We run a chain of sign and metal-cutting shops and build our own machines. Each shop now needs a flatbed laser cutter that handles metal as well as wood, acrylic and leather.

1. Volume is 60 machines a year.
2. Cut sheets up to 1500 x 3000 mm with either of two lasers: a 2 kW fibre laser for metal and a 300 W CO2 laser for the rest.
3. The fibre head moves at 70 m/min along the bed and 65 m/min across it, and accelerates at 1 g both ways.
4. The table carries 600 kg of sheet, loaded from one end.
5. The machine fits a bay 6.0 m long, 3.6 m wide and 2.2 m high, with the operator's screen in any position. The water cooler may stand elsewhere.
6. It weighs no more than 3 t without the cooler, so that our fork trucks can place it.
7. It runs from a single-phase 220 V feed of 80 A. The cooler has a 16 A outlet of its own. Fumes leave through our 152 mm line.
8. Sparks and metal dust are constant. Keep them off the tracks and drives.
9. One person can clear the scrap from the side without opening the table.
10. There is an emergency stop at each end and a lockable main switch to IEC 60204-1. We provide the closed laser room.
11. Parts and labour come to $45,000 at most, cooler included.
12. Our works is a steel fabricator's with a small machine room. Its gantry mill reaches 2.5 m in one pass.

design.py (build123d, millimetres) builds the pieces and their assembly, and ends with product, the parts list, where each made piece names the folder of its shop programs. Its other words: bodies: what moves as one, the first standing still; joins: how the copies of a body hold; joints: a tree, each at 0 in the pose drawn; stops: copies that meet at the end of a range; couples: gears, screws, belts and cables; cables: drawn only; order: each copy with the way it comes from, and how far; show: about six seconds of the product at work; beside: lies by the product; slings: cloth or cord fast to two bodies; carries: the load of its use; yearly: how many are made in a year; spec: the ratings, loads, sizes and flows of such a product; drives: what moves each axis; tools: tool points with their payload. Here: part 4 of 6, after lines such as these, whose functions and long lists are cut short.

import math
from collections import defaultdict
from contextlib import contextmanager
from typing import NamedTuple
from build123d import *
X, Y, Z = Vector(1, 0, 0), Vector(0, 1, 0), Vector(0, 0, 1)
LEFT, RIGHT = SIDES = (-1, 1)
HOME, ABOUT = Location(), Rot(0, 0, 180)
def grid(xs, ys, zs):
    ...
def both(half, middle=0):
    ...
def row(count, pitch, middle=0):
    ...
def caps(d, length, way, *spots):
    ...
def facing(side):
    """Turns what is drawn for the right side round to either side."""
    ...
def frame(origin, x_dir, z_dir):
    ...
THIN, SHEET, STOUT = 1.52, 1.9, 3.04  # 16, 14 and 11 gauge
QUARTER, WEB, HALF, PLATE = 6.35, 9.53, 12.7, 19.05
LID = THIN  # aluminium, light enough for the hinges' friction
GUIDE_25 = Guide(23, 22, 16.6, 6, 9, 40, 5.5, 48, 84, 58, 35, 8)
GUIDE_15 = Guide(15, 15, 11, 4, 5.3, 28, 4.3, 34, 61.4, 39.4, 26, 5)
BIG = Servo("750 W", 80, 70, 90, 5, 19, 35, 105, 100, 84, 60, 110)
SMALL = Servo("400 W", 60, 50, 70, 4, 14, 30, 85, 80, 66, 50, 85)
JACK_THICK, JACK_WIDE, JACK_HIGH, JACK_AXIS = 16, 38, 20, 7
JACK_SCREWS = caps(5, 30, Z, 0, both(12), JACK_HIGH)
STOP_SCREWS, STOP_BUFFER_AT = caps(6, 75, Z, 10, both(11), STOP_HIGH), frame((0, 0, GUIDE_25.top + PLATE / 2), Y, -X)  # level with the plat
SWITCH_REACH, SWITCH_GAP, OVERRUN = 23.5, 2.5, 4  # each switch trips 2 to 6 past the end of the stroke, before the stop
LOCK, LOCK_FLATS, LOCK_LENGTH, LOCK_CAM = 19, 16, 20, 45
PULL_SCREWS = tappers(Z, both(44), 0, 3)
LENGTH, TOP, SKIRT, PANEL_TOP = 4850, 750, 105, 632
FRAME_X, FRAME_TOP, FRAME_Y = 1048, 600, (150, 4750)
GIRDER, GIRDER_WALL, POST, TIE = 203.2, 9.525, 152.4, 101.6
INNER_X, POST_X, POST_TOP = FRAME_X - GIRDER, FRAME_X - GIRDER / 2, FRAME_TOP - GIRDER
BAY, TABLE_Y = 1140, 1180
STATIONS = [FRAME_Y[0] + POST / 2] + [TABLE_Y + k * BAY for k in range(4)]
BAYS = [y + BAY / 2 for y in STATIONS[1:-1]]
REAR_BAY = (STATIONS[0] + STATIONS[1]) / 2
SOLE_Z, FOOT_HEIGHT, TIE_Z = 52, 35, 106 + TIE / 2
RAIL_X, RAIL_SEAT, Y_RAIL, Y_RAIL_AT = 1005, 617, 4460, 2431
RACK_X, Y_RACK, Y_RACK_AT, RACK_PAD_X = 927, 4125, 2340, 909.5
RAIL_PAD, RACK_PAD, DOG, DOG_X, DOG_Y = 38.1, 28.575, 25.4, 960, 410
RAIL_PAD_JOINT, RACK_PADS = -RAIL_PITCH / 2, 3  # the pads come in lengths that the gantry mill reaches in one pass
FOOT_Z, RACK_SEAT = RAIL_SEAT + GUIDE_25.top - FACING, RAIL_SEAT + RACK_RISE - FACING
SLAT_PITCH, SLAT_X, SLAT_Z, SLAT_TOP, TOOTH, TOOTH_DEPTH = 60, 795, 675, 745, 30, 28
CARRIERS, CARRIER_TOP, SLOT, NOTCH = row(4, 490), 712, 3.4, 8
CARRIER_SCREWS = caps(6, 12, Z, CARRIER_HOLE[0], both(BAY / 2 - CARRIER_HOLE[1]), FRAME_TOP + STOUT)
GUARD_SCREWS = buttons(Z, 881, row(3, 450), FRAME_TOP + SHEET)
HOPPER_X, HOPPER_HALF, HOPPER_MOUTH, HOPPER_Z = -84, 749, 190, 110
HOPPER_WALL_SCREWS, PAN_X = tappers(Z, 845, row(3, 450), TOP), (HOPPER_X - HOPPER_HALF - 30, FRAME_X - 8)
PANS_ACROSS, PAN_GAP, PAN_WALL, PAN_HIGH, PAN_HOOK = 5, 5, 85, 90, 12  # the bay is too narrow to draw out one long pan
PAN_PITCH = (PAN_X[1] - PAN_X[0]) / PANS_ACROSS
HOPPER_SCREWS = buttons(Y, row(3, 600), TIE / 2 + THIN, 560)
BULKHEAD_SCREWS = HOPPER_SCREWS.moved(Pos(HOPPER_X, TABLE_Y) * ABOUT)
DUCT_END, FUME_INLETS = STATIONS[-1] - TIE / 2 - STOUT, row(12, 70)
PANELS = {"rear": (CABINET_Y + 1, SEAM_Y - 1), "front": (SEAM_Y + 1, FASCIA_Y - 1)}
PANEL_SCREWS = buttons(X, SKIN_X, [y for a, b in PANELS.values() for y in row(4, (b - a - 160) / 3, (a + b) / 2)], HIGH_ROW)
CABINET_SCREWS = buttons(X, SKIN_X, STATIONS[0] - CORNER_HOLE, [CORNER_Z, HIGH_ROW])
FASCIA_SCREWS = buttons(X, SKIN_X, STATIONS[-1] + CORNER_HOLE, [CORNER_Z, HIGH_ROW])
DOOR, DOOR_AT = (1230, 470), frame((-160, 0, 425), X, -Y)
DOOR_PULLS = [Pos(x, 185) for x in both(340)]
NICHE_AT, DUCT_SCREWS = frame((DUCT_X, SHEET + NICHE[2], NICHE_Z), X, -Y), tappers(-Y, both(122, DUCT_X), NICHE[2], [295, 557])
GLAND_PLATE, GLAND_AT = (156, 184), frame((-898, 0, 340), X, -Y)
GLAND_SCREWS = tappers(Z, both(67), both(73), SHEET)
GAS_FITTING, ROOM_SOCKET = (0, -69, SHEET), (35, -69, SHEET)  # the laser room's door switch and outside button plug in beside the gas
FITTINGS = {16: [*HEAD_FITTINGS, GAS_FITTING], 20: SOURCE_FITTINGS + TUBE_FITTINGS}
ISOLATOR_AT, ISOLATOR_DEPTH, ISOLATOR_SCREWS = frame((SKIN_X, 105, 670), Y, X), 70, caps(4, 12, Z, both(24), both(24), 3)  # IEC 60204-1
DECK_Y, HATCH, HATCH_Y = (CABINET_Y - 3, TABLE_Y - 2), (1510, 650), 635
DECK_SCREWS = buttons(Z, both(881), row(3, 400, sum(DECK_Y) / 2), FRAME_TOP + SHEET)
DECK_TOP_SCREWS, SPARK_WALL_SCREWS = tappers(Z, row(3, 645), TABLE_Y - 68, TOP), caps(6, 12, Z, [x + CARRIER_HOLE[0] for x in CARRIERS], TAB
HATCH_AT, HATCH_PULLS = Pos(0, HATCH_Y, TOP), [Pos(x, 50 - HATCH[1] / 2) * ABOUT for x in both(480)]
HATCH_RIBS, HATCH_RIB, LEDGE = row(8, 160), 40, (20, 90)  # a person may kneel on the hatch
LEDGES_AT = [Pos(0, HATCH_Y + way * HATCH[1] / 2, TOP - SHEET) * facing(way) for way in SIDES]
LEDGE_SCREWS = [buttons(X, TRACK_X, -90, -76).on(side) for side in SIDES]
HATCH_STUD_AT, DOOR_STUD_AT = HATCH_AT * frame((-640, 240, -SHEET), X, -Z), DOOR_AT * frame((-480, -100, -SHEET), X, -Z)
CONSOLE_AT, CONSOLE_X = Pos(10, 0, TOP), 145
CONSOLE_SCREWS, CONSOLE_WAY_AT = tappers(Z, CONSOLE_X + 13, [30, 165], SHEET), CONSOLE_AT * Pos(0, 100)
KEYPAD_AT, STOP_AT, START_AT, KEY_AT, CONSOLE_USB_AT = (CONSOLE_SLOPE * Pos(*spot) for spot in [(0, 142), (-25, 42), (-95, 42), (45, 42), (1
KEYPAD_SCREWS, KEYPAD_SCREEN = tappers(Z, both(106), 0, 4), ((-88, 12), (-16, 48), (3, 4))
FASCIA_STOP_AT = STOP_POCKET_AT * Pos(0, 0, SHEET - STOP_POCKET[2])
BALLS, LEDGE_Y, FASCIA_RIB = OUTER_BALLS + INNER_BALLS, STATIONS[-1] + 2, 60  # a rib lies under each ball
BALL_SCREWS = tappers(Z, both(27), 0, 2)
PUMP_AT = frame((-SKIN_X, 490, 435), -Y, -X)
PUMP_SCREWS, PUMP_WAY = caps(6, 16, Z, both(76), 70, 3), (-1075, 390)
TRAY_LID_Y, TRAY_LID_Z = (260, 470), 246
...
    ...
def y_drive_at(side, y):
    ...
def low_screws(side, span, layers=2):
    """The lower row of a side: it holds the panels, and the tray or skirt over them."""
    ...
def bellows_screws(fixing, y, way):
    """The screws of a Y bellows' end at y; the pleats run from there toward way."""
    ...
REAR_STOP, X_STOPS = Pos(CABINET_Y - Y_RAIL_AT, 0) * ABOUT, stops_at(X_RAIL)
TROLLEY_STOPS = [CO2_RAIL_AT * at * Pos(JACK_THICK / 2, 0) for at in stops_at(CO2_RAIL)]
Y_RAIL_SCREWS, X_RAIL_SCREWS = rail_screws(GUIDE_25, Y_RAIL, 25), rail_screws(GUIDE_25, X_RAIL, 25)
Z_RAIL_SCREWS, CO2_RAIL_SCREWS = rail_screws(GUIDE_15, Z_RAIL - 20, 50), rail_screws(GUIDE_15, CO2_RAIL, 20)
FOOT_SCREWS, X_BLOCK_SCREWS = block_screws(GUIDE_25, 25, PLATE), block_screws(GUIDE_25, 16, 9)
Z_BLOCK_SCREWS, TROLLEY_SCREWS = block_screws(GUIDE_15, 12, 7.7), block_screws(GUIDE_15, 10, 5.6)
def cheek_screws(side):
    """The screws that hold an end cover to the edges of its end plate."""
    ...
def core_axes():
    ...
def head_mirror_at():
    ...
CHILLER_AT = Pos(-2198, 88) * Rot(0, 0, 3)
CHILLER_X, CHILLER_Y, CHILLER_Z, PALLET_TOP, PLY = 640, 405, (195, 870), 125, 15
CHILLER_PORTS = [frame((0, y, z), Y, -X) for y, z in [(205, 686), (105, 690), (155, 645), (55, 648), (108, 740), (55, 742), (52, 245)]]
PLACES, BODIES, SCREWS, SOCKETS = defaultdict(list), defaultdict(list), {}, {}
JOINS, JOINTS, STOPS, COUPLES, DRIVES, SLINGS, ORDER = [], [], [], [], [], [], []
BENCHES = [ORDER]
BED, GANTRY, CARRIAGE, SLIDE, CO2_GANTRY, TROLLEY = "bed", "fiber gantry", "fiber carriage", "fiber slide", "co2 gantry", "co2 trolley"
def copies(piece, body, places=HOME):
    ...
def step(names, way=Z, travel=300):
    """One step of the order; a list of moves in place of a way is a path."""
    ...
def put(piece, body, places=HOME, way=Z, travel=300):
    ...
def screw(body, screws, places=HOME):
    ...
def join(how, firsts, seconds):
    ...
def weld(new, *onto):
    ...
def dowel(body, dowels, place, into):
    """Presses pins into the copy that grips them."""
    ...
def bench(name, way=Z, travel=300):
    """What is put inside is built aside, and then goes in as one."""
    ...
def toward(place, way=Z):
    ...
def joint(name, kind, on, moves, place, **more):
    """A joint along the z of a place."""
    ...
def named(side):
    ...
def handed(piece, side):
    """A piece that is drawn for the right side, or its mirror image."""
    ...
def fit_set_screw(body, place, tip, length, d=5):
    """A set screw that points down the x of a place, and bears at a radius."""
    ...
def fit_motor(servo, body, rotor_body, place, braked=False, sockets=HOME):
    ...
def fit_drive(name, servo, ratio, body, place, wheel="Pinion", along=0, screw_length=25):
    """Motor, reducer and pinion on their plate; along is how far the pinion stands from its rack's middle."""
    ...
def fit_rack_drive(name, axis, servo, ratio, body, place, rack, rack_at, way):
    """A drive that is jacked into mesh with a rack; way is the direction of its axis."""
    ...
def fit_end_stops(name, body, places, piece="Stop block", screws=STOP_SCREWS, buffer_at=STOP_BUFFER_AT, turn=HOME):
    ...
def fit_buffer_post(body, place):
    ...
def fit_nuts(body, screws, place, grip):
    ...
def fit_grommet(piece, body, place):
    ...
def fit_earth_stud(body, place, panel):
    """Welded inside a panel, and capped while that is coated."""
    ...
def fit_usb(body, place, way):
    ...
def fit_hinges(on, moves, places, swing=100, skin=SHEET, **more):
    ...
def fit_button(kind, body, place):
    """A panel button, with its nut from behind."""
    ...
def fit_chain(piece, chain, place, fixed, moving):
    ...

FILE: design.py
def weld_frame():
    posts = {}
    for side in SIDES:
        for y in STATIONS:
            kind = "Arm post" if (side, y) == (LEFT, STATIONS[-1]) else "Corner post" if y in (STATIONS[0], STATIONS[-1]) else "Post"
            sole = put("Sole plate", BED, Pos(side * POST_X, y, SOLE_Z))
            posts[side, y] = weld(put(kind, BED, Pos(side * POST_X, y) * facing(side)), sole)
    for y in STATIONS:
        weld(put("Lower cross member", BED, Pos(0, y), travel=400), posts[LEFT, y], posts[RIGHT, y])
    girders = []
    for side in SIDES:
        for a, b in zip(STATIONS, STATIONS[1:]):
            at = Pos(side * (FRAME_X - TIE / 2), (a + b) / 2, TIE_Z) * facing(side)
            tie = weld(put("Rear tie" if a == STATIONS[0] else "Tie", BED, at, travel=400), posts[side, a], posts[side, b])
            if a == STATIONS[0]:
                weld(put("Floor strip", BED, Pos(0, REAR_BAY) * facing(side)), tie)
        girder = weld(put(f"Girder {named(side)}", BED), *(posts[side, y] for y in STATIONS))
        pads = put("Rail pad rear", BED, y_rail_at(side)) + put("Rail pad", BED, y_rail_at(side))
        for y in row(RACK_PADS, Y_RACK / RACK_PADS):
            pads += put("Rack pad", BED, y_rack_at(side) * Pos(0, y))
        weld(pads + put("Home dog", BED, Pos(side * DOG_X, DOG_Y)), girder)
        girders += girder
    with bench("duct", travel=500):
        duct = put("Duct", BED)
        weld(put("Bulkhead", BED, way=-Y, travel=TABLE_Y), duct)
        weld(put("Duct flange", BED, way=-Y), duct)
        hangers = [weld(put("Duct hanger", BED, Pos(0, y), Y, DUCT_END - y + 100), duct) for y in STATIONS[2:4]]
        hangers.append(weld(put("Duct cap", BED, Pos(0, STATIONS[4]), Y), duct))
    members = [weld(put("Upper cross member", BED, Pos(0, y)), girders) for y in STATIONS]
    for hanger, member in zip(hangers, members[2:]):
        weld(hanger, member)
    for k, at in enumerate(Pos(spot) for spot in grid(both(POST_X), STATIONS, 0)):
        with bench(f"foot {k + 1}", -Z, 80):
            put("Levelling foot", BED, at)
            put("Nut M16", BED, at * Pos(0, 0, SOLE_Z - 14.8), travel=90)


def y_rail_at(side):
    return y_blocks_at(side, [Y_RAIL_AT])[0]


def y_rack_at(side):
    return Pos(side * RACK_X, Y_RACK_AT, RACK_SEAT) * facing(side)


def fit_tracks():
    racks = {}
    for side, stop in zip(SIDES, TRACK_STOPS_AT):
        put("Y rail", BED, y_rail_at(side))
        screw(BED, Y_RAIL_SCREWS, y_rail_at(side))
        racks[side] = put("Y rack", BED, y_rack_at(side))
        screw(BED, rack_screws(Y_RACK), y_rack_at(side))
        put("Guide block 25", GANTRY, [FIBER * at for at in y_blocks_at(side, FIBER_BLOCKS)], Y, 1200)
        put("Guide block 25", CO2_GANTRY, [CO2 * at for at in y_blocks_at(side, CO2_BLOCKS)], -Y, 1400)
        rear, post = y_rail_at(side) * REAR_STOP, stop * TRACK_POST_AT
        put("Stop block", BED, rear, travel=100)  # its buffer rides on the CO2 gantry
        screw(BED, STOP_SCREWS, rear)
        put("Track stop", BED, stop, travel=100)
        screw(BED, TRACK_STOP_SCREWS, stop)
        fit_buffer_post(BED, post)
    return racks


DIN_UNITS = {  # width, height and poles, from left to right
    "Main breaker": (72, 75, 4), "Terminal blocks": (62, 48, 7), "Laser contactor": (54, 85, 3), "Drive contactor": (54, 85, 3),
    "Drive breaker": (36, 75, 2), "Branch breaker": (36, 75, 2), "Source breaker": (36, 75, 2), "Fuse terminals": (56, 60, 7), "Safety relay": (23, 110, 2), "Room relay": (23, 110, 2)}


def fit_electrics():
    put("Bay floor", BED, way=-Y, travel=1200)
    screw(BED, FLOOR_SCREWS)
    screw(BED, EARTH_SCREW)
    step(copies("Fiber source", BED, SOURCE_AT) + copies("Source barb", BED, SOURCE_BARBS), [5 * Z, -1200 * Y])
    screw(BED, SOURCE.screws, SOURCE_AT)
    for piece, unit, places in [("Servo driver", DRIVER, DRIVERS_AT), ("Computer", COMPUTER, [COMPUTER_AT]),
                                ("CO2 controller", DSP, [DSP_AT]), ("Power supply", SUPPLY, [SUPPLY_AT]), ("Gas valves", VALVES, [VALVES_AT])]:
        put(piece, BED, places, travel=500)
        screw(BED, unit.screws, places)
    put("Fan", BED, FANS_AT, travel=500)
    put("Fan filter", BED, FANS_AT, travel=500)
    screw(BED, FAN_SCREWS, FANS_AT)
    put("DIN rail", BED, DIN_AT, travel=500)
    screw(BED, DIN_SCREWS, DIN_AT)
    x = 30 - DIN_LENGTH / 2
    for piece, (width, *_) in DIN_UNITS.items():
        for _ in range(2 if piece in ("Drive breaker", "Branch breaker") else 1):
            join("snap", put(piece, BED, DIN_AT * Pos(x + width / 2, 0), travel=500), ["DIN rail-1"])
            x += width + 2
    put("Cable clip", BED, CLIP_AT, travel=100)
    screw(BED, CLIP_SCREW, CLIP_AT)
    put("Board spacer", BED, [BOARD_AT * Pos(spot) for spot in BOARD_HOLES], travel=500)
    put("Interlock board", BED, BOARD_AT * Pos(0, 0, BOARD_LIFT), travel=500)
    screw(BED, BOARD_SCREWS, BOARD_AT)


def fit_table():
    screw(BED, BULKHEAD_SCREWS)
    for y in BAYS:
        for way in SIDES:
            at = Pos(HOPPER_X, y - way * BAY / 2) * facing(way)
            put("Hopper plate", BED, at, travel=600)
            screw(BED, HOPPER_SCREWS, at)
        for side in SIDES:
            at = Pos(0, y) * facing(side)
            with bench(f"{named(side)} guard {BAYS.index(y) + 1}", travel=700):
                put(f"Hopper wall {named(side)}", BED, at)
                put("Track guard", BED, at)
                screw(BED, HOPPER_WALL_SCREWS, at)
            screw(BED, GUARD_SCREWS, at)
        places = [Pos(x, y) for x in CARRIERS]
        carriers = put("Slat carrier", BED, places)
        screw(BED, CARRIER_SCREWS, places)
        join("rests", put("Slat", BED, [Pos(0, at) for at in row(BAY // SLAT_PITCH, SLAT_PITCH, y)], travel=100), carriers)
    put("Spark wall", BED)
    screw(BED, SPARK_WALL_SCREWS)
    with bench("deck"):
        deck = put("Deck", BED)
        ledges = weld(put("Hatch ledge", BED, LEDGES_AT, -Z), deck)
        for screws in LEDGE_SCREWS:
            screw(BED, screws, LEDGES_AT)
    screw(BED, DECK_SCREWS)
    screw(BED, DECK_TOP_SCREWS)
    pulls = [HATCH_AT * at for at in HATCH_PULLS]
    with bench("hatch", [-30 * Y, 300 * Z]):
        hatch = put("Hatch", BED, HATCH_AT)
        weld(put("Hatch rib", BED, [HATCH_AT * Pos(x, 0) for x in HATCH_RIBS], -Z, 60), hatch)
        fit_earth_stud(BED, HATCH_STUD_AT, hatch)
        put("Hatch pull", BED, pulls, travel=30)
        screw(BED, PULL_SCREWS, pulls)
    ORDER[-1]["turn"] = {"at": list((HATCH_AT * Pos(0, HATCH[1] / 2 - 2)).position), "axis": list(X), "angle": -15}
    join("rests", hatch, ledges)
    put("Hatch bolt", BED, pulls, [-100 * Z, -400 * Y])


def fit_fiber_gantry(racks):
    for side in SIDES:
        with bench(f"{named(side)} beam seat"):
            foot = put(handed("Fiber foot", side), GANTRY, FIBER)
            tube = weld(put("Seat tube", GANTRY, FIBER * facing(side)), foot)
            gussets = weld(put("Seat gusset", GANTRY, [FIBER * Pos(side * SEAT_X, 0) * facing(way) for way in SIDES]), tube)
            dowel(GANTRY, BEAM_DOWELS, FIBER * facing(side), weld(put("Seat cap", GANTRY, FIBER * facing(side)), tube, gussets))
        screw(GANTRY, FOOT_SCREWS, [FIBER * at for at in y_blocks_at(side, FIBER_BLOCKS)])
        put("Proximity switch", GANTRY, FIBER * Pos(side * FIBER_SWITCH[0], *FIBER_SWITCH[1:]), travel=40)
        motor = fit_rack_drive(f"fiber y {named(side)}", "fiber y", BIG, 5, GANTRY, FIBER * y_drive_at(side, FIBER_DRIVE_Y), racks[side], y_rack_at(side), Y)
    joint("fiber y", "slide", BED, GANTRY, frame((RAIL_X, FIBER_Y, FOOT_Z), X, Y), range=list(FIBER_Y_RANGE),
          after={"co2 y": CO2_Y_RANGE[0]})  # the gantries share a track: one parks while the other uses the whole bed
    DRIVES.append({"joint": "fiber y", "by": motor, "rated": 1070, "peak": 3200, "speed": 1167, "brake": False})
    screw(GANTRY, FIBER_EARTH.on(LEFT), FIBER)
    put("Fiber beam", GANTRY, FIBER)
    for side in SIDES:
        screw(GANTRY, BEAM_SCREWS.on(side), FIBER)
    for at in (FIBER * TOP_RAIL_AT, FIBER * FRONT_RAIL_AT):
        put("X rail", GANTRY, at, toward(at), 100)
        screw(GANTRY, X_RAIL_SCREWS, at)
        put("Guide block 25", CARRIAGE, [at * Pos(x, 0) for x in X_BLOCKS], X, 1300)
    rack = put("X rack", GANTRY, FIBER * X_RACK_AT)
    screw(GANTRY, rack_screws(X_RACK), FIBER * X_RACK_AT)
    fit_end_stops("beam", GANTRY, [FIBER * TOP_RAIL_AT * at for at in X_STOPS])
    brackets = [FIBER * Pos(x, 0) for x in X_TRAY_BRACKETS]
    with bench("beam tray"):
        tray = put("Beam tray", GANTRY, FIBER)
        weld(put("Tray bracket", GANTRY, brackets, -Z), tray)
    screw(GANTRY, X_TRAY_SCREWS, brackets)
    for side in SIDES:
        put(f"Beam end plate {named(side)}", GANTRY, FIBER, side * X)
        screw(GANTRY, END_SCREWS.on(side), FIBER)
    return rack


def fit_carriage(rack):
    dowel(CARRIAGE, SADDLE_DOWELS, FIBER, put("Saddle", CARRIAGE, FIBER))
    screw(CARRIAGE, X_BLOCK_SCREWS, [FIBER * TOP_RAIL_AT * Pos(x, 0) for x in X_BLOCKS])
    axis, rails = FIBER * SCREW_AT, [FIBER * at for at in Z_RAILS_AT]
    with bench("carriage plate", Y):
        plate = put("Carriage plate", CARRIAGE, FIBER)
        for dowels, at in [(dowels, axis) for dowels in SCREW_DOWELS] + [(RISER_DOWELS, at) for at in rails]:
            dowel(CARRIAGE, dowels, at, plate)
        put("Motor mount", CARRIAGE, axis, Y)
        screw(CARRIAGE, MOUNT_SCREWS, axis)
        put("Proximity switch", CARRIAGE, FIBER * Z_SWITCH_AT, -Y, 40)
    screw(CARRIAGE, X_BLOCK_SCREWS, [FIBER * FRONT_RAIL_AT * Pos(x, 0) for x in X_BLOCKS])
    screw(CARRIAGE, SADDLE_SCREWS, FIBER)
    put("Proximity switch", CARRIAGE, [FIBER * Pos(spot) for spot in X_SWITCHES], travel=40)
    motor = fit_rack_drive("fiber x", "fiber x", BIG, 5, CARRIAGE, FIBER * X_DRIVE_AT, rack, FIBER * X_RACK_AT, X)
    joint("fiber x", "slide", GANTRY, CARRIAGE, FIBER * TOP_RAIL_AT * frame((0, 0, GUIDE_25.top), Y, X), range=list(X_RANGE))
    DRIVES.append({"joint": "fiber x", "by": motor, "rated": 535, "peak": 1600, "speed": 1083, "brake": False})

    put("Rail riser", CARRIAGE, rails, Y)
    put("Z rail", CARRIAGE, rails, Y)
    screw(CARRIAGE, Z_RAIL_SCREWS, rails)
    for k in (1, 0):
        put("Guide block 15", SLIDE, [FIBER * at for at in Z_BLOCKS_AT[k::2]], -Z, Z_BLOCKS[k] - BEAM_Z)
    spindle, spun = "fiber z screw", axis * Rot(0, 0, 90)
    with bench("ball screw", Y):
        thread = step(copies("Ball screw", spindle, spun) + copies("Ball nut", SLIDE, axis))
        put("Nut housing", SLIDE, axis)
        screw(SLIDE, NUT_SCREWS, axis)
        put("Upper housing", CARRIAGE, axis)
        for k in range(2):
            at = axis * Pos(0, 0, THREAD_Z[1] + k * BEARING)
            step(copies("Bearing 7001 inner ring", spindle, at) + copies("Bearing 7001 outer ring", CARRIAGE, at), travel=80)
        put("Bearing cap", CARRIAGE, axis)
        screw(CARRIAGE, BEARING_CAP_SCREWS, axis)
        put("Bearing spacer", spindle, axis * Pos(0, 0, UPPER_TOP))
        put("Lock nut", spindle, axis * Pos(0, 0, LOCK_NUT_Z))
        coupling = put("Coupling", spindle, spun)
        screw(spindle, COUPLING_SCREWS[0], spun)
        at = axis * Pos(0, 0, THREAD_Z[0] - BEARING)
        inner, _ = step(copies("Bearing 6000 inner ring", spindle, at) + copies("Bearing 6000 outer ring", CARRIAGE, at), -Z, 30)
        join("press", [inner], thread[:1])
        put("Lower housing", CARRIAGE, axis, -Z)
    screw(CARRIAGE, UPPER_SCREWS, axis)
    screw(CARRIAGE, LOWER_SCREWS, axis)
    motor = fit_motor(SMALL, CARRIAGE, spindle, spun * Pos(0, 0, Z_MOTOR_Z), braked=True, sockets=Rot(0, 0, -90))
    screw(spindle, COUPLING_SCREWS[1], spun)
    join("clamp", coupling, thread[:1] + motor[1:])
    joint("fiber z", "slide", CARRIAGE, SLIDE, axis * Pos(0, 0, NUT_Z), range=[Z_RANGE[0], Z_RANGE[1] + OVERRUN])
    joint(spindle, "hinge", CARRIAGE, spindle, axis * Pos(0, 0, UPPER_TOP))
    COUPLES.append({"follows": spindle, "drive": "fiber z", "ratio": -360 / 10, "between": thread, "unit": True})
    DRIVES.append({"joint": "fiber z", "by": motor, "rated": 720, "peak": 2150, "speed": 500, "brake": True})

    put("Slide plate", SLIDE, FIBER, Y)
    screw(SLIDE, Z_BLOCK_SCREWS, [FIBER * at for at in Z_BLOCKS_AT])
    screw(SLIDE, NUT_HOUSING_SCREWS, axis)
    head, cell = FIBER * HEAD_AT, "fiber lens"
    put("Head spacer", SLIDE, [head, head * Pos(2 * HEAD_SCREWS.spots[0][0], 0)], Y)
    focus = copies("Fiber head", SLIDE, head) + copies("Focus lens cell", cell, head * Pos(0, 0, 175))
    step(focus + copies("Focus lens", cell, head) + copies("Ceramic ring", SLIDE, head * Pos(0, 0, 15))
         + [copies(piece, SLIDE, head)[0] for piece in ("Collimating lens", "Window drawer", "Protective window", "Fiber nozzle", "Fiber plug")], Y)
    screw(SLIDE, HEAD_SCREWS, head)
    joint("fiber focus", "slide", SLIDE, cell, head * Pos(0, 0, 185), range=[-10, 10])
    DRIVES.append({"joint": "fiber focus", "by": focus, "rated": 20, "peak": 60, "speed": 100, "brake": False})
    put("Slide arm", SLIDE, FIBER, X)
    screw(SLIDE, Z_ARM_SCREWS, FIBER)


def cover_fiber_gantry():
    with bench("carriage hood", travel=700):
        shell = put("Hood shell", CARRIAGE, FIBER)
        under = weld(put("Hood step", CARRIAGE, FIBER, -Z), shell)
        wall = weld(put("Hood side right", CARRIAGE, FIBER, X), shell, under)
        for (_, y, z), onto in zip(HOOD_PANEL_SCREWS.spots, (shell, shell, under)):
            weld(put("Weld block", CARRIAGE, FIBER * frame((-CARRIAGE_X, y, z), Y, -X), -X, 30), onto)
        weld(put("Chain bracket", CARRIAGE, FIBER * X_CHAIN_AT * X_CHAIN.bracket, X), wall)
        weld(put("Chain bracket", CARRIAGE, FIBER * frame((0, Z_CHAIN_Y - Z_CHAIN.outer, HOOD_TOP), X, -Y)), shell)
    with bench("hood panel", -X):  # it comes off to reach the X and Z motors
        panel = put("Hood side left", CARRIAGE, FIBER)
        weld(put("Weld block", CARRIAGE, [FIBER * at for at in MAGNETS_AT], X, 30), panel)
        put("Pot magnet", CARRIAGE, [FIBER * at for at in MAGNETS_AT], Y, 20)
    screw(CARRIAGE, HOOD_PANEL_SCREWS.on(LEFT), FIBER)
    for side in SIDES:
        put("Hood cover", CARRIAGE, FIBER * Pos((side - 1) * (HOOD_X + SHEET / 2), 0), side * X, 30)
        for screws in (HOOD_SCREWS, HOOD_COVER_SCREWS, *HOOD_COVER_TAPPERS):
            screw(CARRIAGE, screws.on(side), FIBER)
        bellows = put(f"Pleated bellows beam {named(side)}", GANTRY, FIBER, travel=330)
        screw(CARRIAGE, X_BELLOWS_SCREWS.on(side), FIBER)
        screw(GANTRY, X_BELLOWS_END_SCREWS.on(side), FIBER)
        SLINGS.append([*bellows, GANTRY, CARRIAGE])
        put(f"Motor hood {named(side)}", GANTRY, FIBER, -Y, 450)
        put("Motor cover", GANTRY, FIBER * MOTOR_COVERS_AT[side], -Y, 30)
        screw(GANTRY, MOTOR_COVER_SCREWS, FIBER * MOTOR_COVERS_AT[side])
        fit_grommet("Grommet 40", GANTRY, FIBER * frame((side * (FIBER_FOOT_X[1] + SHEET), *HOOD_WAY), Y, side * X))
        put(f"Seat cover {named(side)}", GANTRY, FIBER, Y)
        for screws in (HOOD_SIDE_SCREWS, HOOD_REAR_SCREWS, LEG_COVER_SCREWS):
            screw(GANTRY, screws.on(side), FIBER)
        with bench(f"{named(side)} end cover", side * X):
            cover = put(f"End cover {named(side)}", GANTRY, FIBER)
            rear = weld(put("End cheek lipped" if side == LEFT else "End cheek right", GANTRY, FIBER * Pos(0, COVER_REAR[side]), -Y), cover)
            if side == LEFT:
                weld(put("Chain bracket", GANTRY, Y_CHAIN_AT * Y_CHAIN.bracket, -Z), rear)
            weld(put(f"End cheek {named(side)}", GANTRY, FIBER * Pos(0, COVER_FRONT - SHEET), Y), cover)
        for screws in cheek_screws(side):
            screw(GANTRY, screws, FIBER)
    fit_chain("Cable drag chain X", X_CHAIN, FIBER * X_CHAIN_AT, GANTRY, CARRIAGE)
    fit_chain("Cable drag chain Z", Z_CHAIN, FIBER * Z_CHAIN_AT, CARRIAGE, SLIDE)
    put("Head cover", "head cover", FIBER, Y)
    put("Cover grip", "head cover", FIBER, -X, 30)
    screw("head cover", GRIP_SCREWS, FIBER)
    fit_hinges(CARRIAGE, "head cover", [FIBER * at for at in Z_HINGES])  # magnets and hinges hold 17 N m, or 60 N at the grip; 1 g in X and Y asks 12


LEG_SENSORS = {side: {"Proximity switch": CO2 * Pos(side * CO2_SWITCH[0], *CO2_SWITCH[1:]),
                      "Distance sensor": CO2 * frame((side * SIGHT_X, LEG_WEBS[1] - QUARTER / 2, SIGHT_Z), X, -Y)} for side in SIDES}


def fit_co2_gantry(racks):
    body = CO2_GANTRY
    for side in SIDES:
        with bench(f"{named(side)} leg"):
            foot = put(handed("Leg foot", side), body, CO2)
            for y, screws in zip(LEG_WEBS, LEG_TOP_SCREWS):
                web = weld(put("Leg web", body, CO2 * facing(side) * Pos(0, y)), foot)
                bar = weld(put("Leg bar", body, CO2 * facing(side) * Pos(0, y)), web)
                bosses = [CO2 * facing(side) * frame(spot, X, screws.way) * Pos(0, 0, -SHEET) for spot in screws.spots]
                weld(put("Weld block", body, bosses, travel=30), bar)
        screw(body, FOOT_SCREWS, [CO2 * at for at in y_blocks_at(side, CO2_BLOCKS)])
        for sensor, at in LEG_SENSORS[side].items():
            put(sensor, body, at, toward(at), 40)
        motor = fit_rack_drive(f"co2 y {named(side)}", "co2 y", SMALL, 10, body, CO2 * y_drive_at(side, 0), racks[side], y_rack_at(side), Y)
        with bench(f"{named(side)} leg cover", side * X, 400):
            cover = put("Leg cover", body, CO2 * facing(side))
            if side == LEFT:
                weld(put("Chain bracket", body, CO2_CHAIN_AT * CO2_CHAIN.bracket, -Z), cover)
        put("Leg plate", body, CO2 * facing(side))
        for screws in (*LEG_SCREWS, *LEG_TOP_SCREWS, LEG_PLATE_SCREWS):
            screw(body, screws.on(side), CO2)
        for at in BUFFER_POSTS_AT:
            fit_buffer_post(body, CO2 * facing(side) * at)
    joint("co2 y", "slide", BED, body, frame((RAIL_X, CO2_Y, FOOT_Z), X, Y), range=list(CO2_Y_RANGE), after={"fiber y": FIBER_Y_RANGE[1]})
    DRIVES.append({"joint": "co2 y", "by": motor, "rated": 1130, "peak": 3400, "speed": 500, "brake": False})
    put("CO2 beam", body, CO2)
    for side in SIDES:
        SCREWS[DECK_BEAM_SCREWS.name] = DECK_BEAM_SCREWS
        put(DECK_BEAM_SCREWS.name, body, DECK_BEAM_SCREWS.on(side).moved(CO2).places, travel=80)

def fit_co2_trolley():
    body, trolley = CO2_GANTRY, CO2 * Pos(CO2_HEAD_X, 0)
    put("CO2 rail", body, CO2 * CO2_RAIL_AT)
    screw(body, CO2_RAIL_SCREWS, CO2 * CO2_RAIL_AT)
    put("Guide block 15", TROLLEY, trolley * CO2_RAIL_AT, -X, 600)
    fit_end_stops("trolley", body, [CO2 * at for at in TROLLEY_STOPS], "Jack block", JACK_SCREWS,
                  frame((-JACK_THICK / 2, 0, JACK_AXIS), Y, -X), frame((0, 0, JACK_HIGH), X, -Z))
    put("Switch bracket", body, CO2 * SWITCH_BRACKET_AT)
    screw(body, SWITCH_BRACKET_SCREWS, CO2 * SWITCH_BRACKET_AT)
    put("Proximity switch", body, CO2 * SWITCH_BRACKET_AT * CO2_X_SWITCH_AT, travel=40)
    put("Belt spacer", body, [CO2 * BELT_DRIVE_AT * facing(way) for way in SIDES])
    motor, pulley = fit_drive("co2 x", SMALL, 3, body, CO2 * BELT_DRIVE_AT, "Pulley", screw_length=75)
    idler_at = CO2 * Pos(BELT_X, BELT_Y, BENCH_Z)
    idler, _ = step(copies("Idler", "co2 x idler", idler_at) + copies("Idler stud", body, idler_at))
    belt = copies("Timing belt", body, CO2)
    ORDER.append({"put": belt, "in_place": "wound"})
    clamp = put("Belt clamp", TROLLEY, trolley)
    put("Trolley plate", TROLLEY, trolley)
    screw(TROLLEY, TROLLEY_SCREWS, trolley * CO2_RAIL_AT)
    screw(TROLLEY, BELT_CLAMP_SCREWS, trolley)
    put("Belt grip", TROLLEY, trolley, [-5 * Y, 100 * Z])
    screw(TROLLEY, BELT_GRIP_SCREWS, trolley)
    joint("co2 x", "slide", body, TROLLEY, trolley * CO2_RAIL_AT * frame((0, 0, GUIDE_15.top), Y, X), range=[CO2_X_RANGE[0], CO2_X_RANGE[1] + OVERRUN])
    joint("co2 x idler", "hinge", body, "co2 x idler", idler_at)
    COUPLES.insert(0, {"follows": "co2 x pulley", "drive": "co2 x", "ratio": -math.degrees(1 / PULLEY_R), "between": pulley + clamp, "belt": belt[0]})
    COUPLES.append({"follows": "co2 x idler", "drive": "co2 x pulley", "between": [idler, *pulley], "belt": belt[0]})
    DRIVES.append({"joint": "co2 x", "by": motor, "rated": 190, "peak": 560, "speed": 667, "brake": False})

    head, lens = trolley * CO2_HEAD_AT, "co2 lens tube"
    grip = copies("Lens thumb screw", TROLLEY, head * frame((0, 0, -138), X, Y)) + copies("Lens tube", lens, head)
    case, mirror = copies("CO2 head", TROLLEY, head), copies("Head mirror", TROLLEY, head * head_mirror_at())
    step(case + grip + copies("CO2 lens", lens, head) + mirror, Y, 100)
    join("glue", mirror, case)
    screw(TROLLEY, CO2_HEAD_SCREWS, head)
    joint("co2 focus", "slide", TROLLEY, lens, head * Pos(0, 0, -138), range=list(CO2_FOCUS_RANGE), holds_by=grip)
    put("Trolley arm", TROLLEY, trolley)
    screw(TROLLEY, TROLLEY_ARM_SCREWS, trolley)
    fit_chain("Cable drag chain air", AIR_CHAIN, trolley * AIR_CHAIN_AT, body, TROLLEY)


def fit_co2_laser():
    body, saddles, tube = CO2_GANTRY, [CO2 * at for at in TUBE_SADDLES], CO2 * Pos(0, TUBE_Y, LIGHT_Z)
    put("Tube saddle", body, saddles)
    screw(body, TUBE_SADDLE_SCREWS, saddles)
    cores = [tube * axis for axis in core_axes()]
    liners = [at * axis * Pos(0, 0, -SADDLE_THICK / 2) for at in saddles for axis in core_axes()]
    glasses, ends, rubbers, combiner = (copies(piece, body, places) for piece, places in
                                        [("Tube glass", cores), ("Tube cap", cores), ("Tube liner", liners), ("Beam combiner", tube)])
    with bench("laser tube"):
        step(glasses + ends + copies("Anode boot", body, cores) + combiner)
        BENCHES[-1].append({"put": rubbers, "in_place": "wound"})
    for k, glass in enumerate(glasses):
        join("glue", [ends[k], *rubbers[k::2], *combiner], [glass])  # the tube's maker cements the ends on; the liners are self-adhesive
    put("Clamp spacer", body, [at * Pos(0, 0, SADDLE_RIM) for at in saddles])
    put("Tube clamp", body, saddles)
    screw(body, TUBE_CLAMP_SCREW, saddles)
    for at in (CO2 * at for at in MIRRORS_AT):
        step(copies("Mirror mount", body, at) + copies("Mirror", body, at * frame((0, 0, 0), X, Y)))
        screw(body, MIRROR_SCREWS, at)
    put("High-voltage supply", body, [CO2 * at for at in HV_AT])
    screw(body, HV_SUPPLY.screws, [CO2 * at for at in HV_AT])
    put("Flow switch", body, CO2 * FLOW_AT)
    screw(body, FLOW_SWITCH.screws, CO2 * FLOW_AT)
    for side in SIDES:
        screw(body, CO2_EARTH.on(side), CO2)


def fit_lid_earth(lid, screws):
    """The nut's teeth bite into a spot that is masked from the coat."""
    screw(lid, screws, CO2)
    put("Earth nut", lid, CO2 * frame(screws.spots[0], X, -Z) * Pos(0, 0, LID), -Z, 15)


def cover_co2_gantry():
    body = CO2_GANTRY
    for side in SIDES:
        put(f"Case corner {named(side)}", body, CO2)
        screw(body, CORNER_SCREWS.on(side), CO2)
        door, key = f"{named(side)} end door", f"{named(side)} door lock"
        lock = CO2 * frame((side * CASE_X, *tuple(LOCK_AT.position)[1:]), Y, side * X)
        with bench(f"{named(side)} end wall"):
            wall = put(f"Case end wall {named(side)}", body, CO2)
            weld(put("Weld block", body, lock * Pos(LOCK_CAM - 3, 0, -SHEET), -side * X, 60), wall)
            if side == LEFT:
                weld(put("Switch tab", body, [CO2 * at for at in LID_SWITCHES_AT], X, 60), wall)
                put("Guard switch", body, [CO2 * at for at in LID_SWITCHES_AT], -Z, 40)
            weld(put("Door tab", body, [CO2 * at for at in DOOR_STOPS[side]], -side * X, 60), wall)
            weld(put("Switch tab", body, CO2 * DOOR_SWITCHES_AT[side], -side * X, 60), wall)
            put("Guard switch", body, CO2 * DOOR_SWITCHES_AT[side], -side * X, 40)
        screw(body, END_WALL_SCREWS.on(side), CO2)
        with bench(door, side * X):
            fit_earth_stud(door, CO2 * DOOR_STUDS_AT[side], put("Case end door", door, CO2 * Pos((side - 1) * (CASE_X - SHEET / 2), 0)))
            barrel = put("Lock barrel", door, lock, side * X, 30)
            put("Barrel nut", door, lock * Pos(0, 0, -SHEET - 3), -side * X, 30)
        fit_hinges(body, door, [CO2 * at for at in END_HINGES[side]], after={key: 90})
        joint(key, "hinge", door, key, lock, range=[0, 90], holds_by=barrel + put("Lock cam", key, lock, -side * X, 30))
    put("Case ridge", body, CO2)
    for side in SIDES:
        screw(body, RIDGE_SCREWS.on(side), CO2)
    rear, front = "rear lid", "front lid"
    with bench(rear, [-30 * Y, 400 * Z]):
        top = put("Case rear lid", rear, CO2)
        panel = weld(put("Case rear panel", rear, CO2, -Z), top)
        join("glue", put("Case window", rear, CO2, Y), panel)  # foam tape, which lets the pane grow; drawn without its thickness
        put("Lid handle", rear, CO2 * HANDLE_AT, -Y)
        screw(rear, HANDLE_SCREWS, CO2 * HANDLE_AT)
        fit_lid_earth(rear, LID_EARTHS[-1])
    with bench(front):
        put("Case front lid", front, CO2)
        fit_lid_earth(front, LID_EARTHS[1])
    for way, lid in zip(SIDES, (rear, front)):  # 7.5 N m of friction holds a lid open from 70 degrees on, and lets it sink shut below that
        fit_hinges(body, lid, [CO2 * at for at in LID_HINGES[way]], 155, LID)


def cover_sides():
    for side in SIDES:
        for which in PANELS:
            put(f"Side panel {named(side)} {which}", BED, way=side * X)
        screw(BED, PANEL_SCREWS.on(side))
        for which in PANELS:
            put(f"Chain tray {which}" if side == LEFT else f"Skirt {which}", BED, way=side * X)
        screw(BED, low_screws(side, FRAME_Y))
    fit_grommet("Edge trim", BED, BAY_WAY_AT)
    fit_grommet("Grommet 20", BED, ARM_WAY_AT)
    with bench("tray lid", travel=130):
        put("Tray lid", BED)
        fit_grommet("Grommet 20", BED, Pos(*PUMP_WAY, TRAY_LID_Z))
        put("Conduit gland", BED, CONDUIT_AT, -Y, 30)
        put("Gland nut", BED, CONDUIT_AT * Pos(0, 0, -SHEET - 8), Y, 30)
    screw(BED, TRAY_LID_SCREWS)
    gauge, bowl = PUMP_AT * frame((65, 40, 46), Y, X), PUMP_AT * frame((34, 0, 44), X, -Y)
    step(copies("Oil pump", BED, PUMP_AT) + copies("Oil tank", BED, PUMP_AT) + copies("Oil gauge", BED, gauge)
         + copies("Filter collar", BED, bowl) + copies("Filter bowl", BED, bowl), -X)
    screw(BED, PUMP_SCREWS, PUMP_AT)


def fit_cabinet_door(wall):
    pulls = [DOOR_AT * at for at in DOOR_PULLS]
    with bench("cabinet door", [25 * Z - 7 * Y, -300 * Y]):
        door = put("Cabinet door", BED, DOOR_AT)
        weld(put("Door tab", BED, [DOOR_AT * Pos(at.position.X, 5 - DOOR[1] / 2) for at in DOOR_PULLS], Y), door)
        fit_earth_stud(BED, DOOR_STUD_AT, door)
        put("Flush pull", BED, pulls, -Y, 30)
        screw(BED, PULL_SCREWS, pulls)
    BENCHES[-1][-1]["turn"] = {"at": list((DOOR_AT * Pos(0, -DOOR[1] / 2)).position), "axis": list(X), "angle": 15}
    join("rests", door, wall)
    put("Latch bolt", BED, pulls, Y)


def cover_ends():
    with bench("console"):
        shell = put("Console shell", BED, CONSOLE_AT)
        back = weld(put("Console back", BED, CONSOLE_AT, Y), shell)
        for side in SIDES:
            weld(put(f"Console cheek {named(side)}", BED, CONSOLE_AT, side * X), shell, back)
        for kind, at in (("Stop button", STOP_AT), ("Start button", START_AT), ("Key switch", KEY_AT)):
            fit_button(kind, BED, CONSOLE_AT * at)
        fit_usb(BED, CONSOLE_AT * CONSOLE_USB_AT, -Z)
        keypad = CONSOLE_AT * KEYPAD_AT
        step(copies("Keypad", BED, keypad) + copies("Keypad screen", BED, keypad), toward(keypad), 40)
        screw(BED, KEYPAD_SCREWS, keypad)
    console = ORDER.pop()
    with bench("end cabinet", -Y):
        wall = put("Cabinet wall", BED)
        weld(put("Exhaust niche", BED, NICHE_AT, Y), wall)
        weld(put("Door tab", BED, [DOOR_AT * Pos(spot) for spot in grid(both(550), both(DOOR[1] / 2 + 5), 0)], Y), wall)
        weld(put("Cabinet floor", BED, way=-Z, travel=60), wall)
        weld(put("Cabinet top", BED), wall)
        put("Bulkhead fitting", BED, AIR_WAY_AT, -Z, 30)
        put("Thin nut M16", BED, AIR_WAY_AT * Pos(0, 0, -SHEET - 8), [30 * Z, 300 * Y])
        fit_grommet("Grommet 40", BED, CONSOLE_WAY_AT)
        put("Gland plate", BED, GLAND_AT, -Y)
        screw(BED, GLAND_SCREWS, GLAND_AT)
        for spots, fitting, nut in zip(FITTINGS.values(), ("Bulkhead fitting", "Hose fitting"), ("Thin nut M16", "Hose fitting nut")):
            put(fitting, BED, [GLAND_AT * Pos(spot) for spot in spots], -Y, 30)
            put(nut, BED, [GLAND_AT * Pos(x, y, -8) for x, y, _ in spots], Y, 30)
        put("Room socket", BED, GLAND_AT * Pos(ROOM_SOCKET), -Y, 30)
        put("Thin nut M16", BED, GLAND_AT * Pos(ROOM_SOCKET[0], ROOM_SOCKET[1], -8), Y, 30)
        put("Isolator body", BED, ISOLATOR_AT, [-30 * X, -150 * Z, 300 * Y])
        step(copies("Isolator plate", BED, ISOLATOR_AT) + copies("Isolator handle", BED, ISOLATOR_AT), X, 30)
        screw(BED, ISOLATOR_SCREWS, ISOLATOR_AT)
        fit_cabinet_door(wall)
    screw(BED, DUCT_SCREWS)
    ORDER.append(console)
    with bench("fascia", Y):
        fascia = put("Fascia", BED)
        weld(put("Stop pocket", BED, FASCIA_STOP_AT * Pos(0, 0, -SHEET), X, 60), fascia)
        top = weld(put("Fascia top", BED, Pos(0, LENGTH) * ABOUT), fascia)
        weld(put("Fascia rib", BED, [Pos(at.position.X, 0) for at in BALLS], -Z, 200), top, fascia)
        fit_button("Stop button", BED, FASCIA_STOP_AT)
    for side in SIDES:
        screw(BED, CABINET_SCREWS.on(side))
        screw(BED, FASCIA_SCREWS.on(side))
        screw(BED, CONSOLE_SCREWS.on(side), CONSOLE_AT)
    for at in BALLS:
        step(copies("Ball cup", BED, at) + copies("Loading ball", BED, at), travel=60)
    screw(BED, BALL_SCREWS, BALLS)


def fit_y_bellows():
    for side in SIDES:
        rear = "stowed" if side == LEFT else "rear"
        for which, ends in (("front", (GANTRY, BED)), ("middle", (CO2_GANTRY, GANTRY)), (rear, (BED, CO2_GANTRY))):
            start, end, _, *fixings = SPANS[which]
            piece, carrier, at = f"Pleated bellows {which}", BED if "top" in fixings else CO2_GANTRY, Pos(side * BELLOWS_X, 0)
            if (which, side) == ("middle", LEFT):
                at *= Pos(0, start + end) * ABOUT
            bellows = put(handed(piece, side) if which == "front" else piece, carrier, at, [60 * Z, 500 * side * X])
            if which == "front":
                put("Spark plate", GANTRY, at * Pos(0, start), travel=130)
                start += THIN
            for fixing, y, way, body in zip(fixings, (start, end), (1, -1), ends):
                if fixing:
                    screw(body, bellows_screws(fixing, y, way).on(side))
            if all(fixings):
                SLINGS.append([*bellows, *ends])


def fit_monitor_arm():
    arm, corner = "monitor arm", ARM_AT * Pos(-ARM_REACH, 0)
    clevis = put("Arm clevis", BED, ARM_AT, -X)
    screw(BED, CLEVIS_SCREWS, ARM_AT)
    with bench(arm, -X):
        sleeve = put("Pivot block", arm, ARM_AT)
        lugs = weld(put("Arm stop", arm, [ARM_AT * at for at in ARM_STOPS], travel=100), sleeve)
        tube = weld(put("Arm tube", arm, ARM_AT, -X), sleeve)
        halves = [corner * frame((0, 0, 0), Z, X), corner]
        lying = weld(put("Elbow half", arm, halves[0], -X), tube)
        upright = weld(put("Elbow half", arm, halves[1]), lying)
        weld(put("Monitor post", arm, corner), upright)
        for at in (half * grip for half in halves for grip in ELBOW_GRIPS):  # they hold the tubes square for welding
            fit_set_screw(arm, at, ARM / 2, 6)
        fit_grommet("Tube grommet", arm, ARM_AT * ARM_TUBE_WAY_AT)
    washers = put("Pivot washer", BED, [ARM_AT * Pos(0, 0, z) for z in (-SLEEVE_LENGTH / 2 - PIVOT_WASHER, SLEEVE_LENGTH / 2)], Y, 100)
    screw(BED, caps(16, 180, Z, 0, 0, CLEVIS_HALF), ARM_AT)
    put("Pivot nut", BED, ARM_AT * Pos(0, 0, -CLEVIS_HALF - 14.8), -Z, 40)
    joint(arm, "hinge", BED, arm, ARM_AT, range=[-ARM_SWING, 0], holds_by=washers[:1] + sleeve)
    STOPS.extend({"joint": arm, "at": angle, "between": [lug, *clevis]} for angle, lug in zip((0, -ARM_SWING), lugs))
    desk, post_top = "monitor swivel", Pos(STAND_AT.position)
    swivel = step(copies("Swivel socket", arm, post_top) + copies("Swivel flange", desk, STAND_AT))
    for at in SWIVEL_GRIPS:
        fit_set_screw(arm, post_top * at, ARM / 2, 6)
    joint(desk, "hinge", arm, desk, STAND_AT * Pos(0, 0, SWIVEL_Z), range=list(SWIVEL_RANGE), holds_by=swivel)
    with bench("monitor stand"):
        shelf = put("Keyboard shelf", desk, STAND_AT)
        stand = weld(put("Monitor stand", desk, STAND_AT), shelf)
        for side in SIDES:
            weld(put("Stand cheek", desk, STAND_AT * Pos(side * (STAND_X - SHEET / 2), 0), toward(STAND_AT, side * X)), stand)
    screw(desk, SHELF_SCREWS, STAND_AT)
    fit_nuts(desk, SHELF_SCREWS, STAND_AT, -SWIVEL_Z)
    slope = STAND_AT * STAND_SLOPE
    fit_button("Start button", desk, STAND_AT * STAND_START_AT)
    for at in STAND_USBS_AT:
        fit_usb(desk, STAND_AT * at, [30 * toward(STAND_AT, -Y), 60 * Z, 300 * toward(STAND_AT, -Y)])
    step(copies("Monitor", desk, slope) + copies("Monitor screen", desk, slope), toward(slope))
    screw(desk, VESA_SCREWS, slope)
    put("Stand back", desk, STAND_AT, toward(STAND_AT, -Y))
    screw(desk, STAND_BACK_SCREWS, STAND_AT)


weld_frame()
Y_RACKS = fit_tracks()
fit_electrics()
fit_table()
cover_sides()
cover_ends()
fit_carriage(fit_fiber_gantry(Y_RACKS))
cover_fiber_gantry()
fit_co2_gantry(Y_RACKS)
fit_co2_trolley()
fit_co2_laser()
fit_chain("Cable drag chain Y", Y_CHAIN, Y_CHAIN_AT, BED, GANTRY)
fit_chain("Cable drag chain CO2", CO2_CHAIN, CO2_CHAIN_AT, BED, CO2_GANTRY)
fit_y_bellows()
cover_co2_gantry()
fit_monitor_arm()
PANS = put("Scrap pan", BED, [Pos(x, y) for y in BAYS for x in row(PANS_ACROSS, PAN_PITCH, sum(PAN_X) / 2)], X, 2200)
CHILLER = step([name for piece, places in {
    "Chiller case": [HOME], "Chiller pocket": [HOME], "Chiller condenser": [HOME], "Chiller tank": [HOME], "Chiller pump": [HOME],
    "Chiller compressor": [Pos(480, 270, CHILLER_Z[0] + 2)], "Chiller filler": [frame((42, 325, 690), Y, -X)],
    "Chiller gauge": [frame((0, 36, 525), Y, -X)], "Chiller port": CHILLER_PORTS, "Chiller barb": CHILLER_PORTS[2:4],
    "Chiller plug": CHILLER_PORTS[:2], "Chiller drain": CHILLER_PORTS[6:], "Chiller latch": [frame((x, -2, 806), X, -Y) for x in both(250, 316)],
    "Chiller castor": [Pos(spot) for spot in grid([45, CHILLER_X - 90], [35, CHILLER_Y - 70], 0)], "Transit bracket": [HOME], "Pallet": [HOME],
}.items() for name in copies(piece, BED, [CHILLER_AT * at for at in places])], -X)


# ---------------------------------------------------------------- cables and hoses
CABLES, LANE, CHAIN_EXIT, LOOM_Z, LOOM_X = [], 9, 88, 455, -790  # ways under the covers
HOLE_Z, FIBRE_BEND = BAY_WAY_AT.position.Z - 5, 100  # the delivery fiber's least radius at rest
HOSE_X, HOSE_Z = -822, 300  # the hoses keep beside and below the loom, and have no joint in the bay
FIBRE_ROW, FIBER_ROW, CO2_ROW = 338, 375, 434  # where it and each gantry's cables leave the bay; the loom's ties are left off
CORES = [(8, "brown plastic"), (8, "blue plastic")]  # 16 mm2 for 90 C, 95 A
POWER, SIGNAL, SENSOR, MAINS, FIBRE = (8, "black rubber"), (6, "dark grey plastic"), (4, "black rubber"), (16, "black rubber"), (8, "yellow plastic")
COLD, WARM, GAS, OIL, EARTH, HIGH_VOLTAGE = (8, "#3d9be9 plastic"), (8, "#f4503c plastic"), (8, "white plastic"), (4, "white plastic"), (6, "green plastic"), (6, "red plastic")
AIR, SOURCE_HOSE, FEED = (6, COLD[1]), (18, "#f2f2ee plastic"), (FEED_D, "black rubber")


def spots_at(place, *spots):
    return [(place * Pos(spot)).position for spot in spots]


def plug(place, lead=40):
    """The last straight of a cable, into a socket that looks along z."""
    return spots_at(place, (0, 0, lead), (0, 0, 0))


def lay(kind, *legs):
    """A cable through corners, each rounded; a leg is a body, its corners, and their radius if it is a large one."""
    d, finish = kind
    bodies, points, radii = zip(*((body, Vector(p), (radius or [4 * d])[0]) for body, corners, *radius in legs for p in corners))
    ways, runs = zip(*(((b - a).normalized(), (b - a).length) for a, b in zip(points, points[1:])))
    turns = [0] + [math.radians(u.get_angle(v)) for u, v in zip(ways, ways[1:])] + [0]
    wanted = [max(r * math.tan(turn / 2), d) if turn else 0 for r, turn in zip(radii, turns)]
    through = [(bodies[0], points[0], ways[0])]
    for k in range(1, len(runs)):
        if turns[k] > 0.01:
            back = wanted[k] * min(1, *((runs[j] - 1) / (wanted[j] + wanted[j + 1]) for j in (k - 1, k)))
            u, v = ways[k - 1:k + 1]
            crown = (bodies[k], points[k] + (v - u).normalized() * back * math.tan(turns[k] / 4), (u + v).normalized())
            through += [(bodies[k], points[k] - u * back, u), *[crown] * (back > 50), (bodies[k], points[k] + v * back, v)]
    through.append((bodies[-1], points[-1], ways[-1]))
    CABLES.append({"d": d, "finish": finish, "through": [[body, list(point), list(way)] for body, point, way in through]})


def lanes(wide, high=3):
    return [(u, v) for v in row(high, LANE) for u in row(wide, LANE)]


def through_chain(chain, place, fixed, moving, u, v, leave=0):
    r = chain.radius - v
    return [(fixed, spots_at(place, (u, -chain.fixed - 12, -r))), (fixed, spots_at(place, (u, r, -r)), r), (moving, spots_at(place, (u, r, r)), r),
            (moving, spots_at(place, (u, leave - chain.moving, r)))]


def socket(unit, place, end, x=0):
    """From a plug of a boxed unit up to the loom."""
    foot = spots_at(place, (x, end * 0.375 * unit.length, unit.height + 12))[0]
    return [foot, (foot.X, foot.Y, max(LOOM_Z, foot.Z + 60))]


def earth(screws, place=HOME, lead=40):
    return plug(place * Pos(screws.spots[0]) * Pos(0, 0, screws.d), lead)


def terminal(piece, end, pole=0, copy=0):
    width, height, poles = DIN_UNITS[piece]
    foot = spots_at(PLACES[piece][copy], (row(poles, width / poles)[pole], end * 33, 0.7 * height - 3))[0]
    return [foot, (foot.X, foot.Y, LOOM_Z)]


def board_terminal(k):
    foot = spots_at(BOARD_AT, (*BOARD_TERMINALS[k], BOARD_LIFT + BOARD[2]))[0]
    return [foot, (foot.X, foot.Y, LOOM_Z)]


def inlet(fitting):
    """From a bulkhead fitting, round the corner post."""
    x, y, z = spots_at(GLAND_AT * Pos(fitting), (0, 0, -16))[0]
    turn = 62 - fitting[0] / 5
    return [(x, y, z), (x, turn, z), (HOSE_X, turn + 50, z), (HOSE_X, 290, HOSE_Z)]


def out_of_bay(start, y, z, u, v):
    """Through the side panel, and along the tray at a height."""
    x, hole = -1092 - u, HOLE_Z + v
    drop, high = (HOSE_X, HOSE_Z) if start[-1][2] == HOSE_Z else (LOOM_X, LOOM_Z)
    return [*start, (drop + v, y - u, high), (drop + v, y - u, hole), (x, y - u, hole), (x, y + 120, z + v)]


def pump_lead(u):
    """Up through the tray's lid to the oil pump."""
    (x, y), z = PUMP_WAY, PUMP_AT.position.Z + 8
    return [(x + u, y, HOLE_Z), (x + u, y, z), (x + u, PUMP_AT.position.Y - 65, z)]
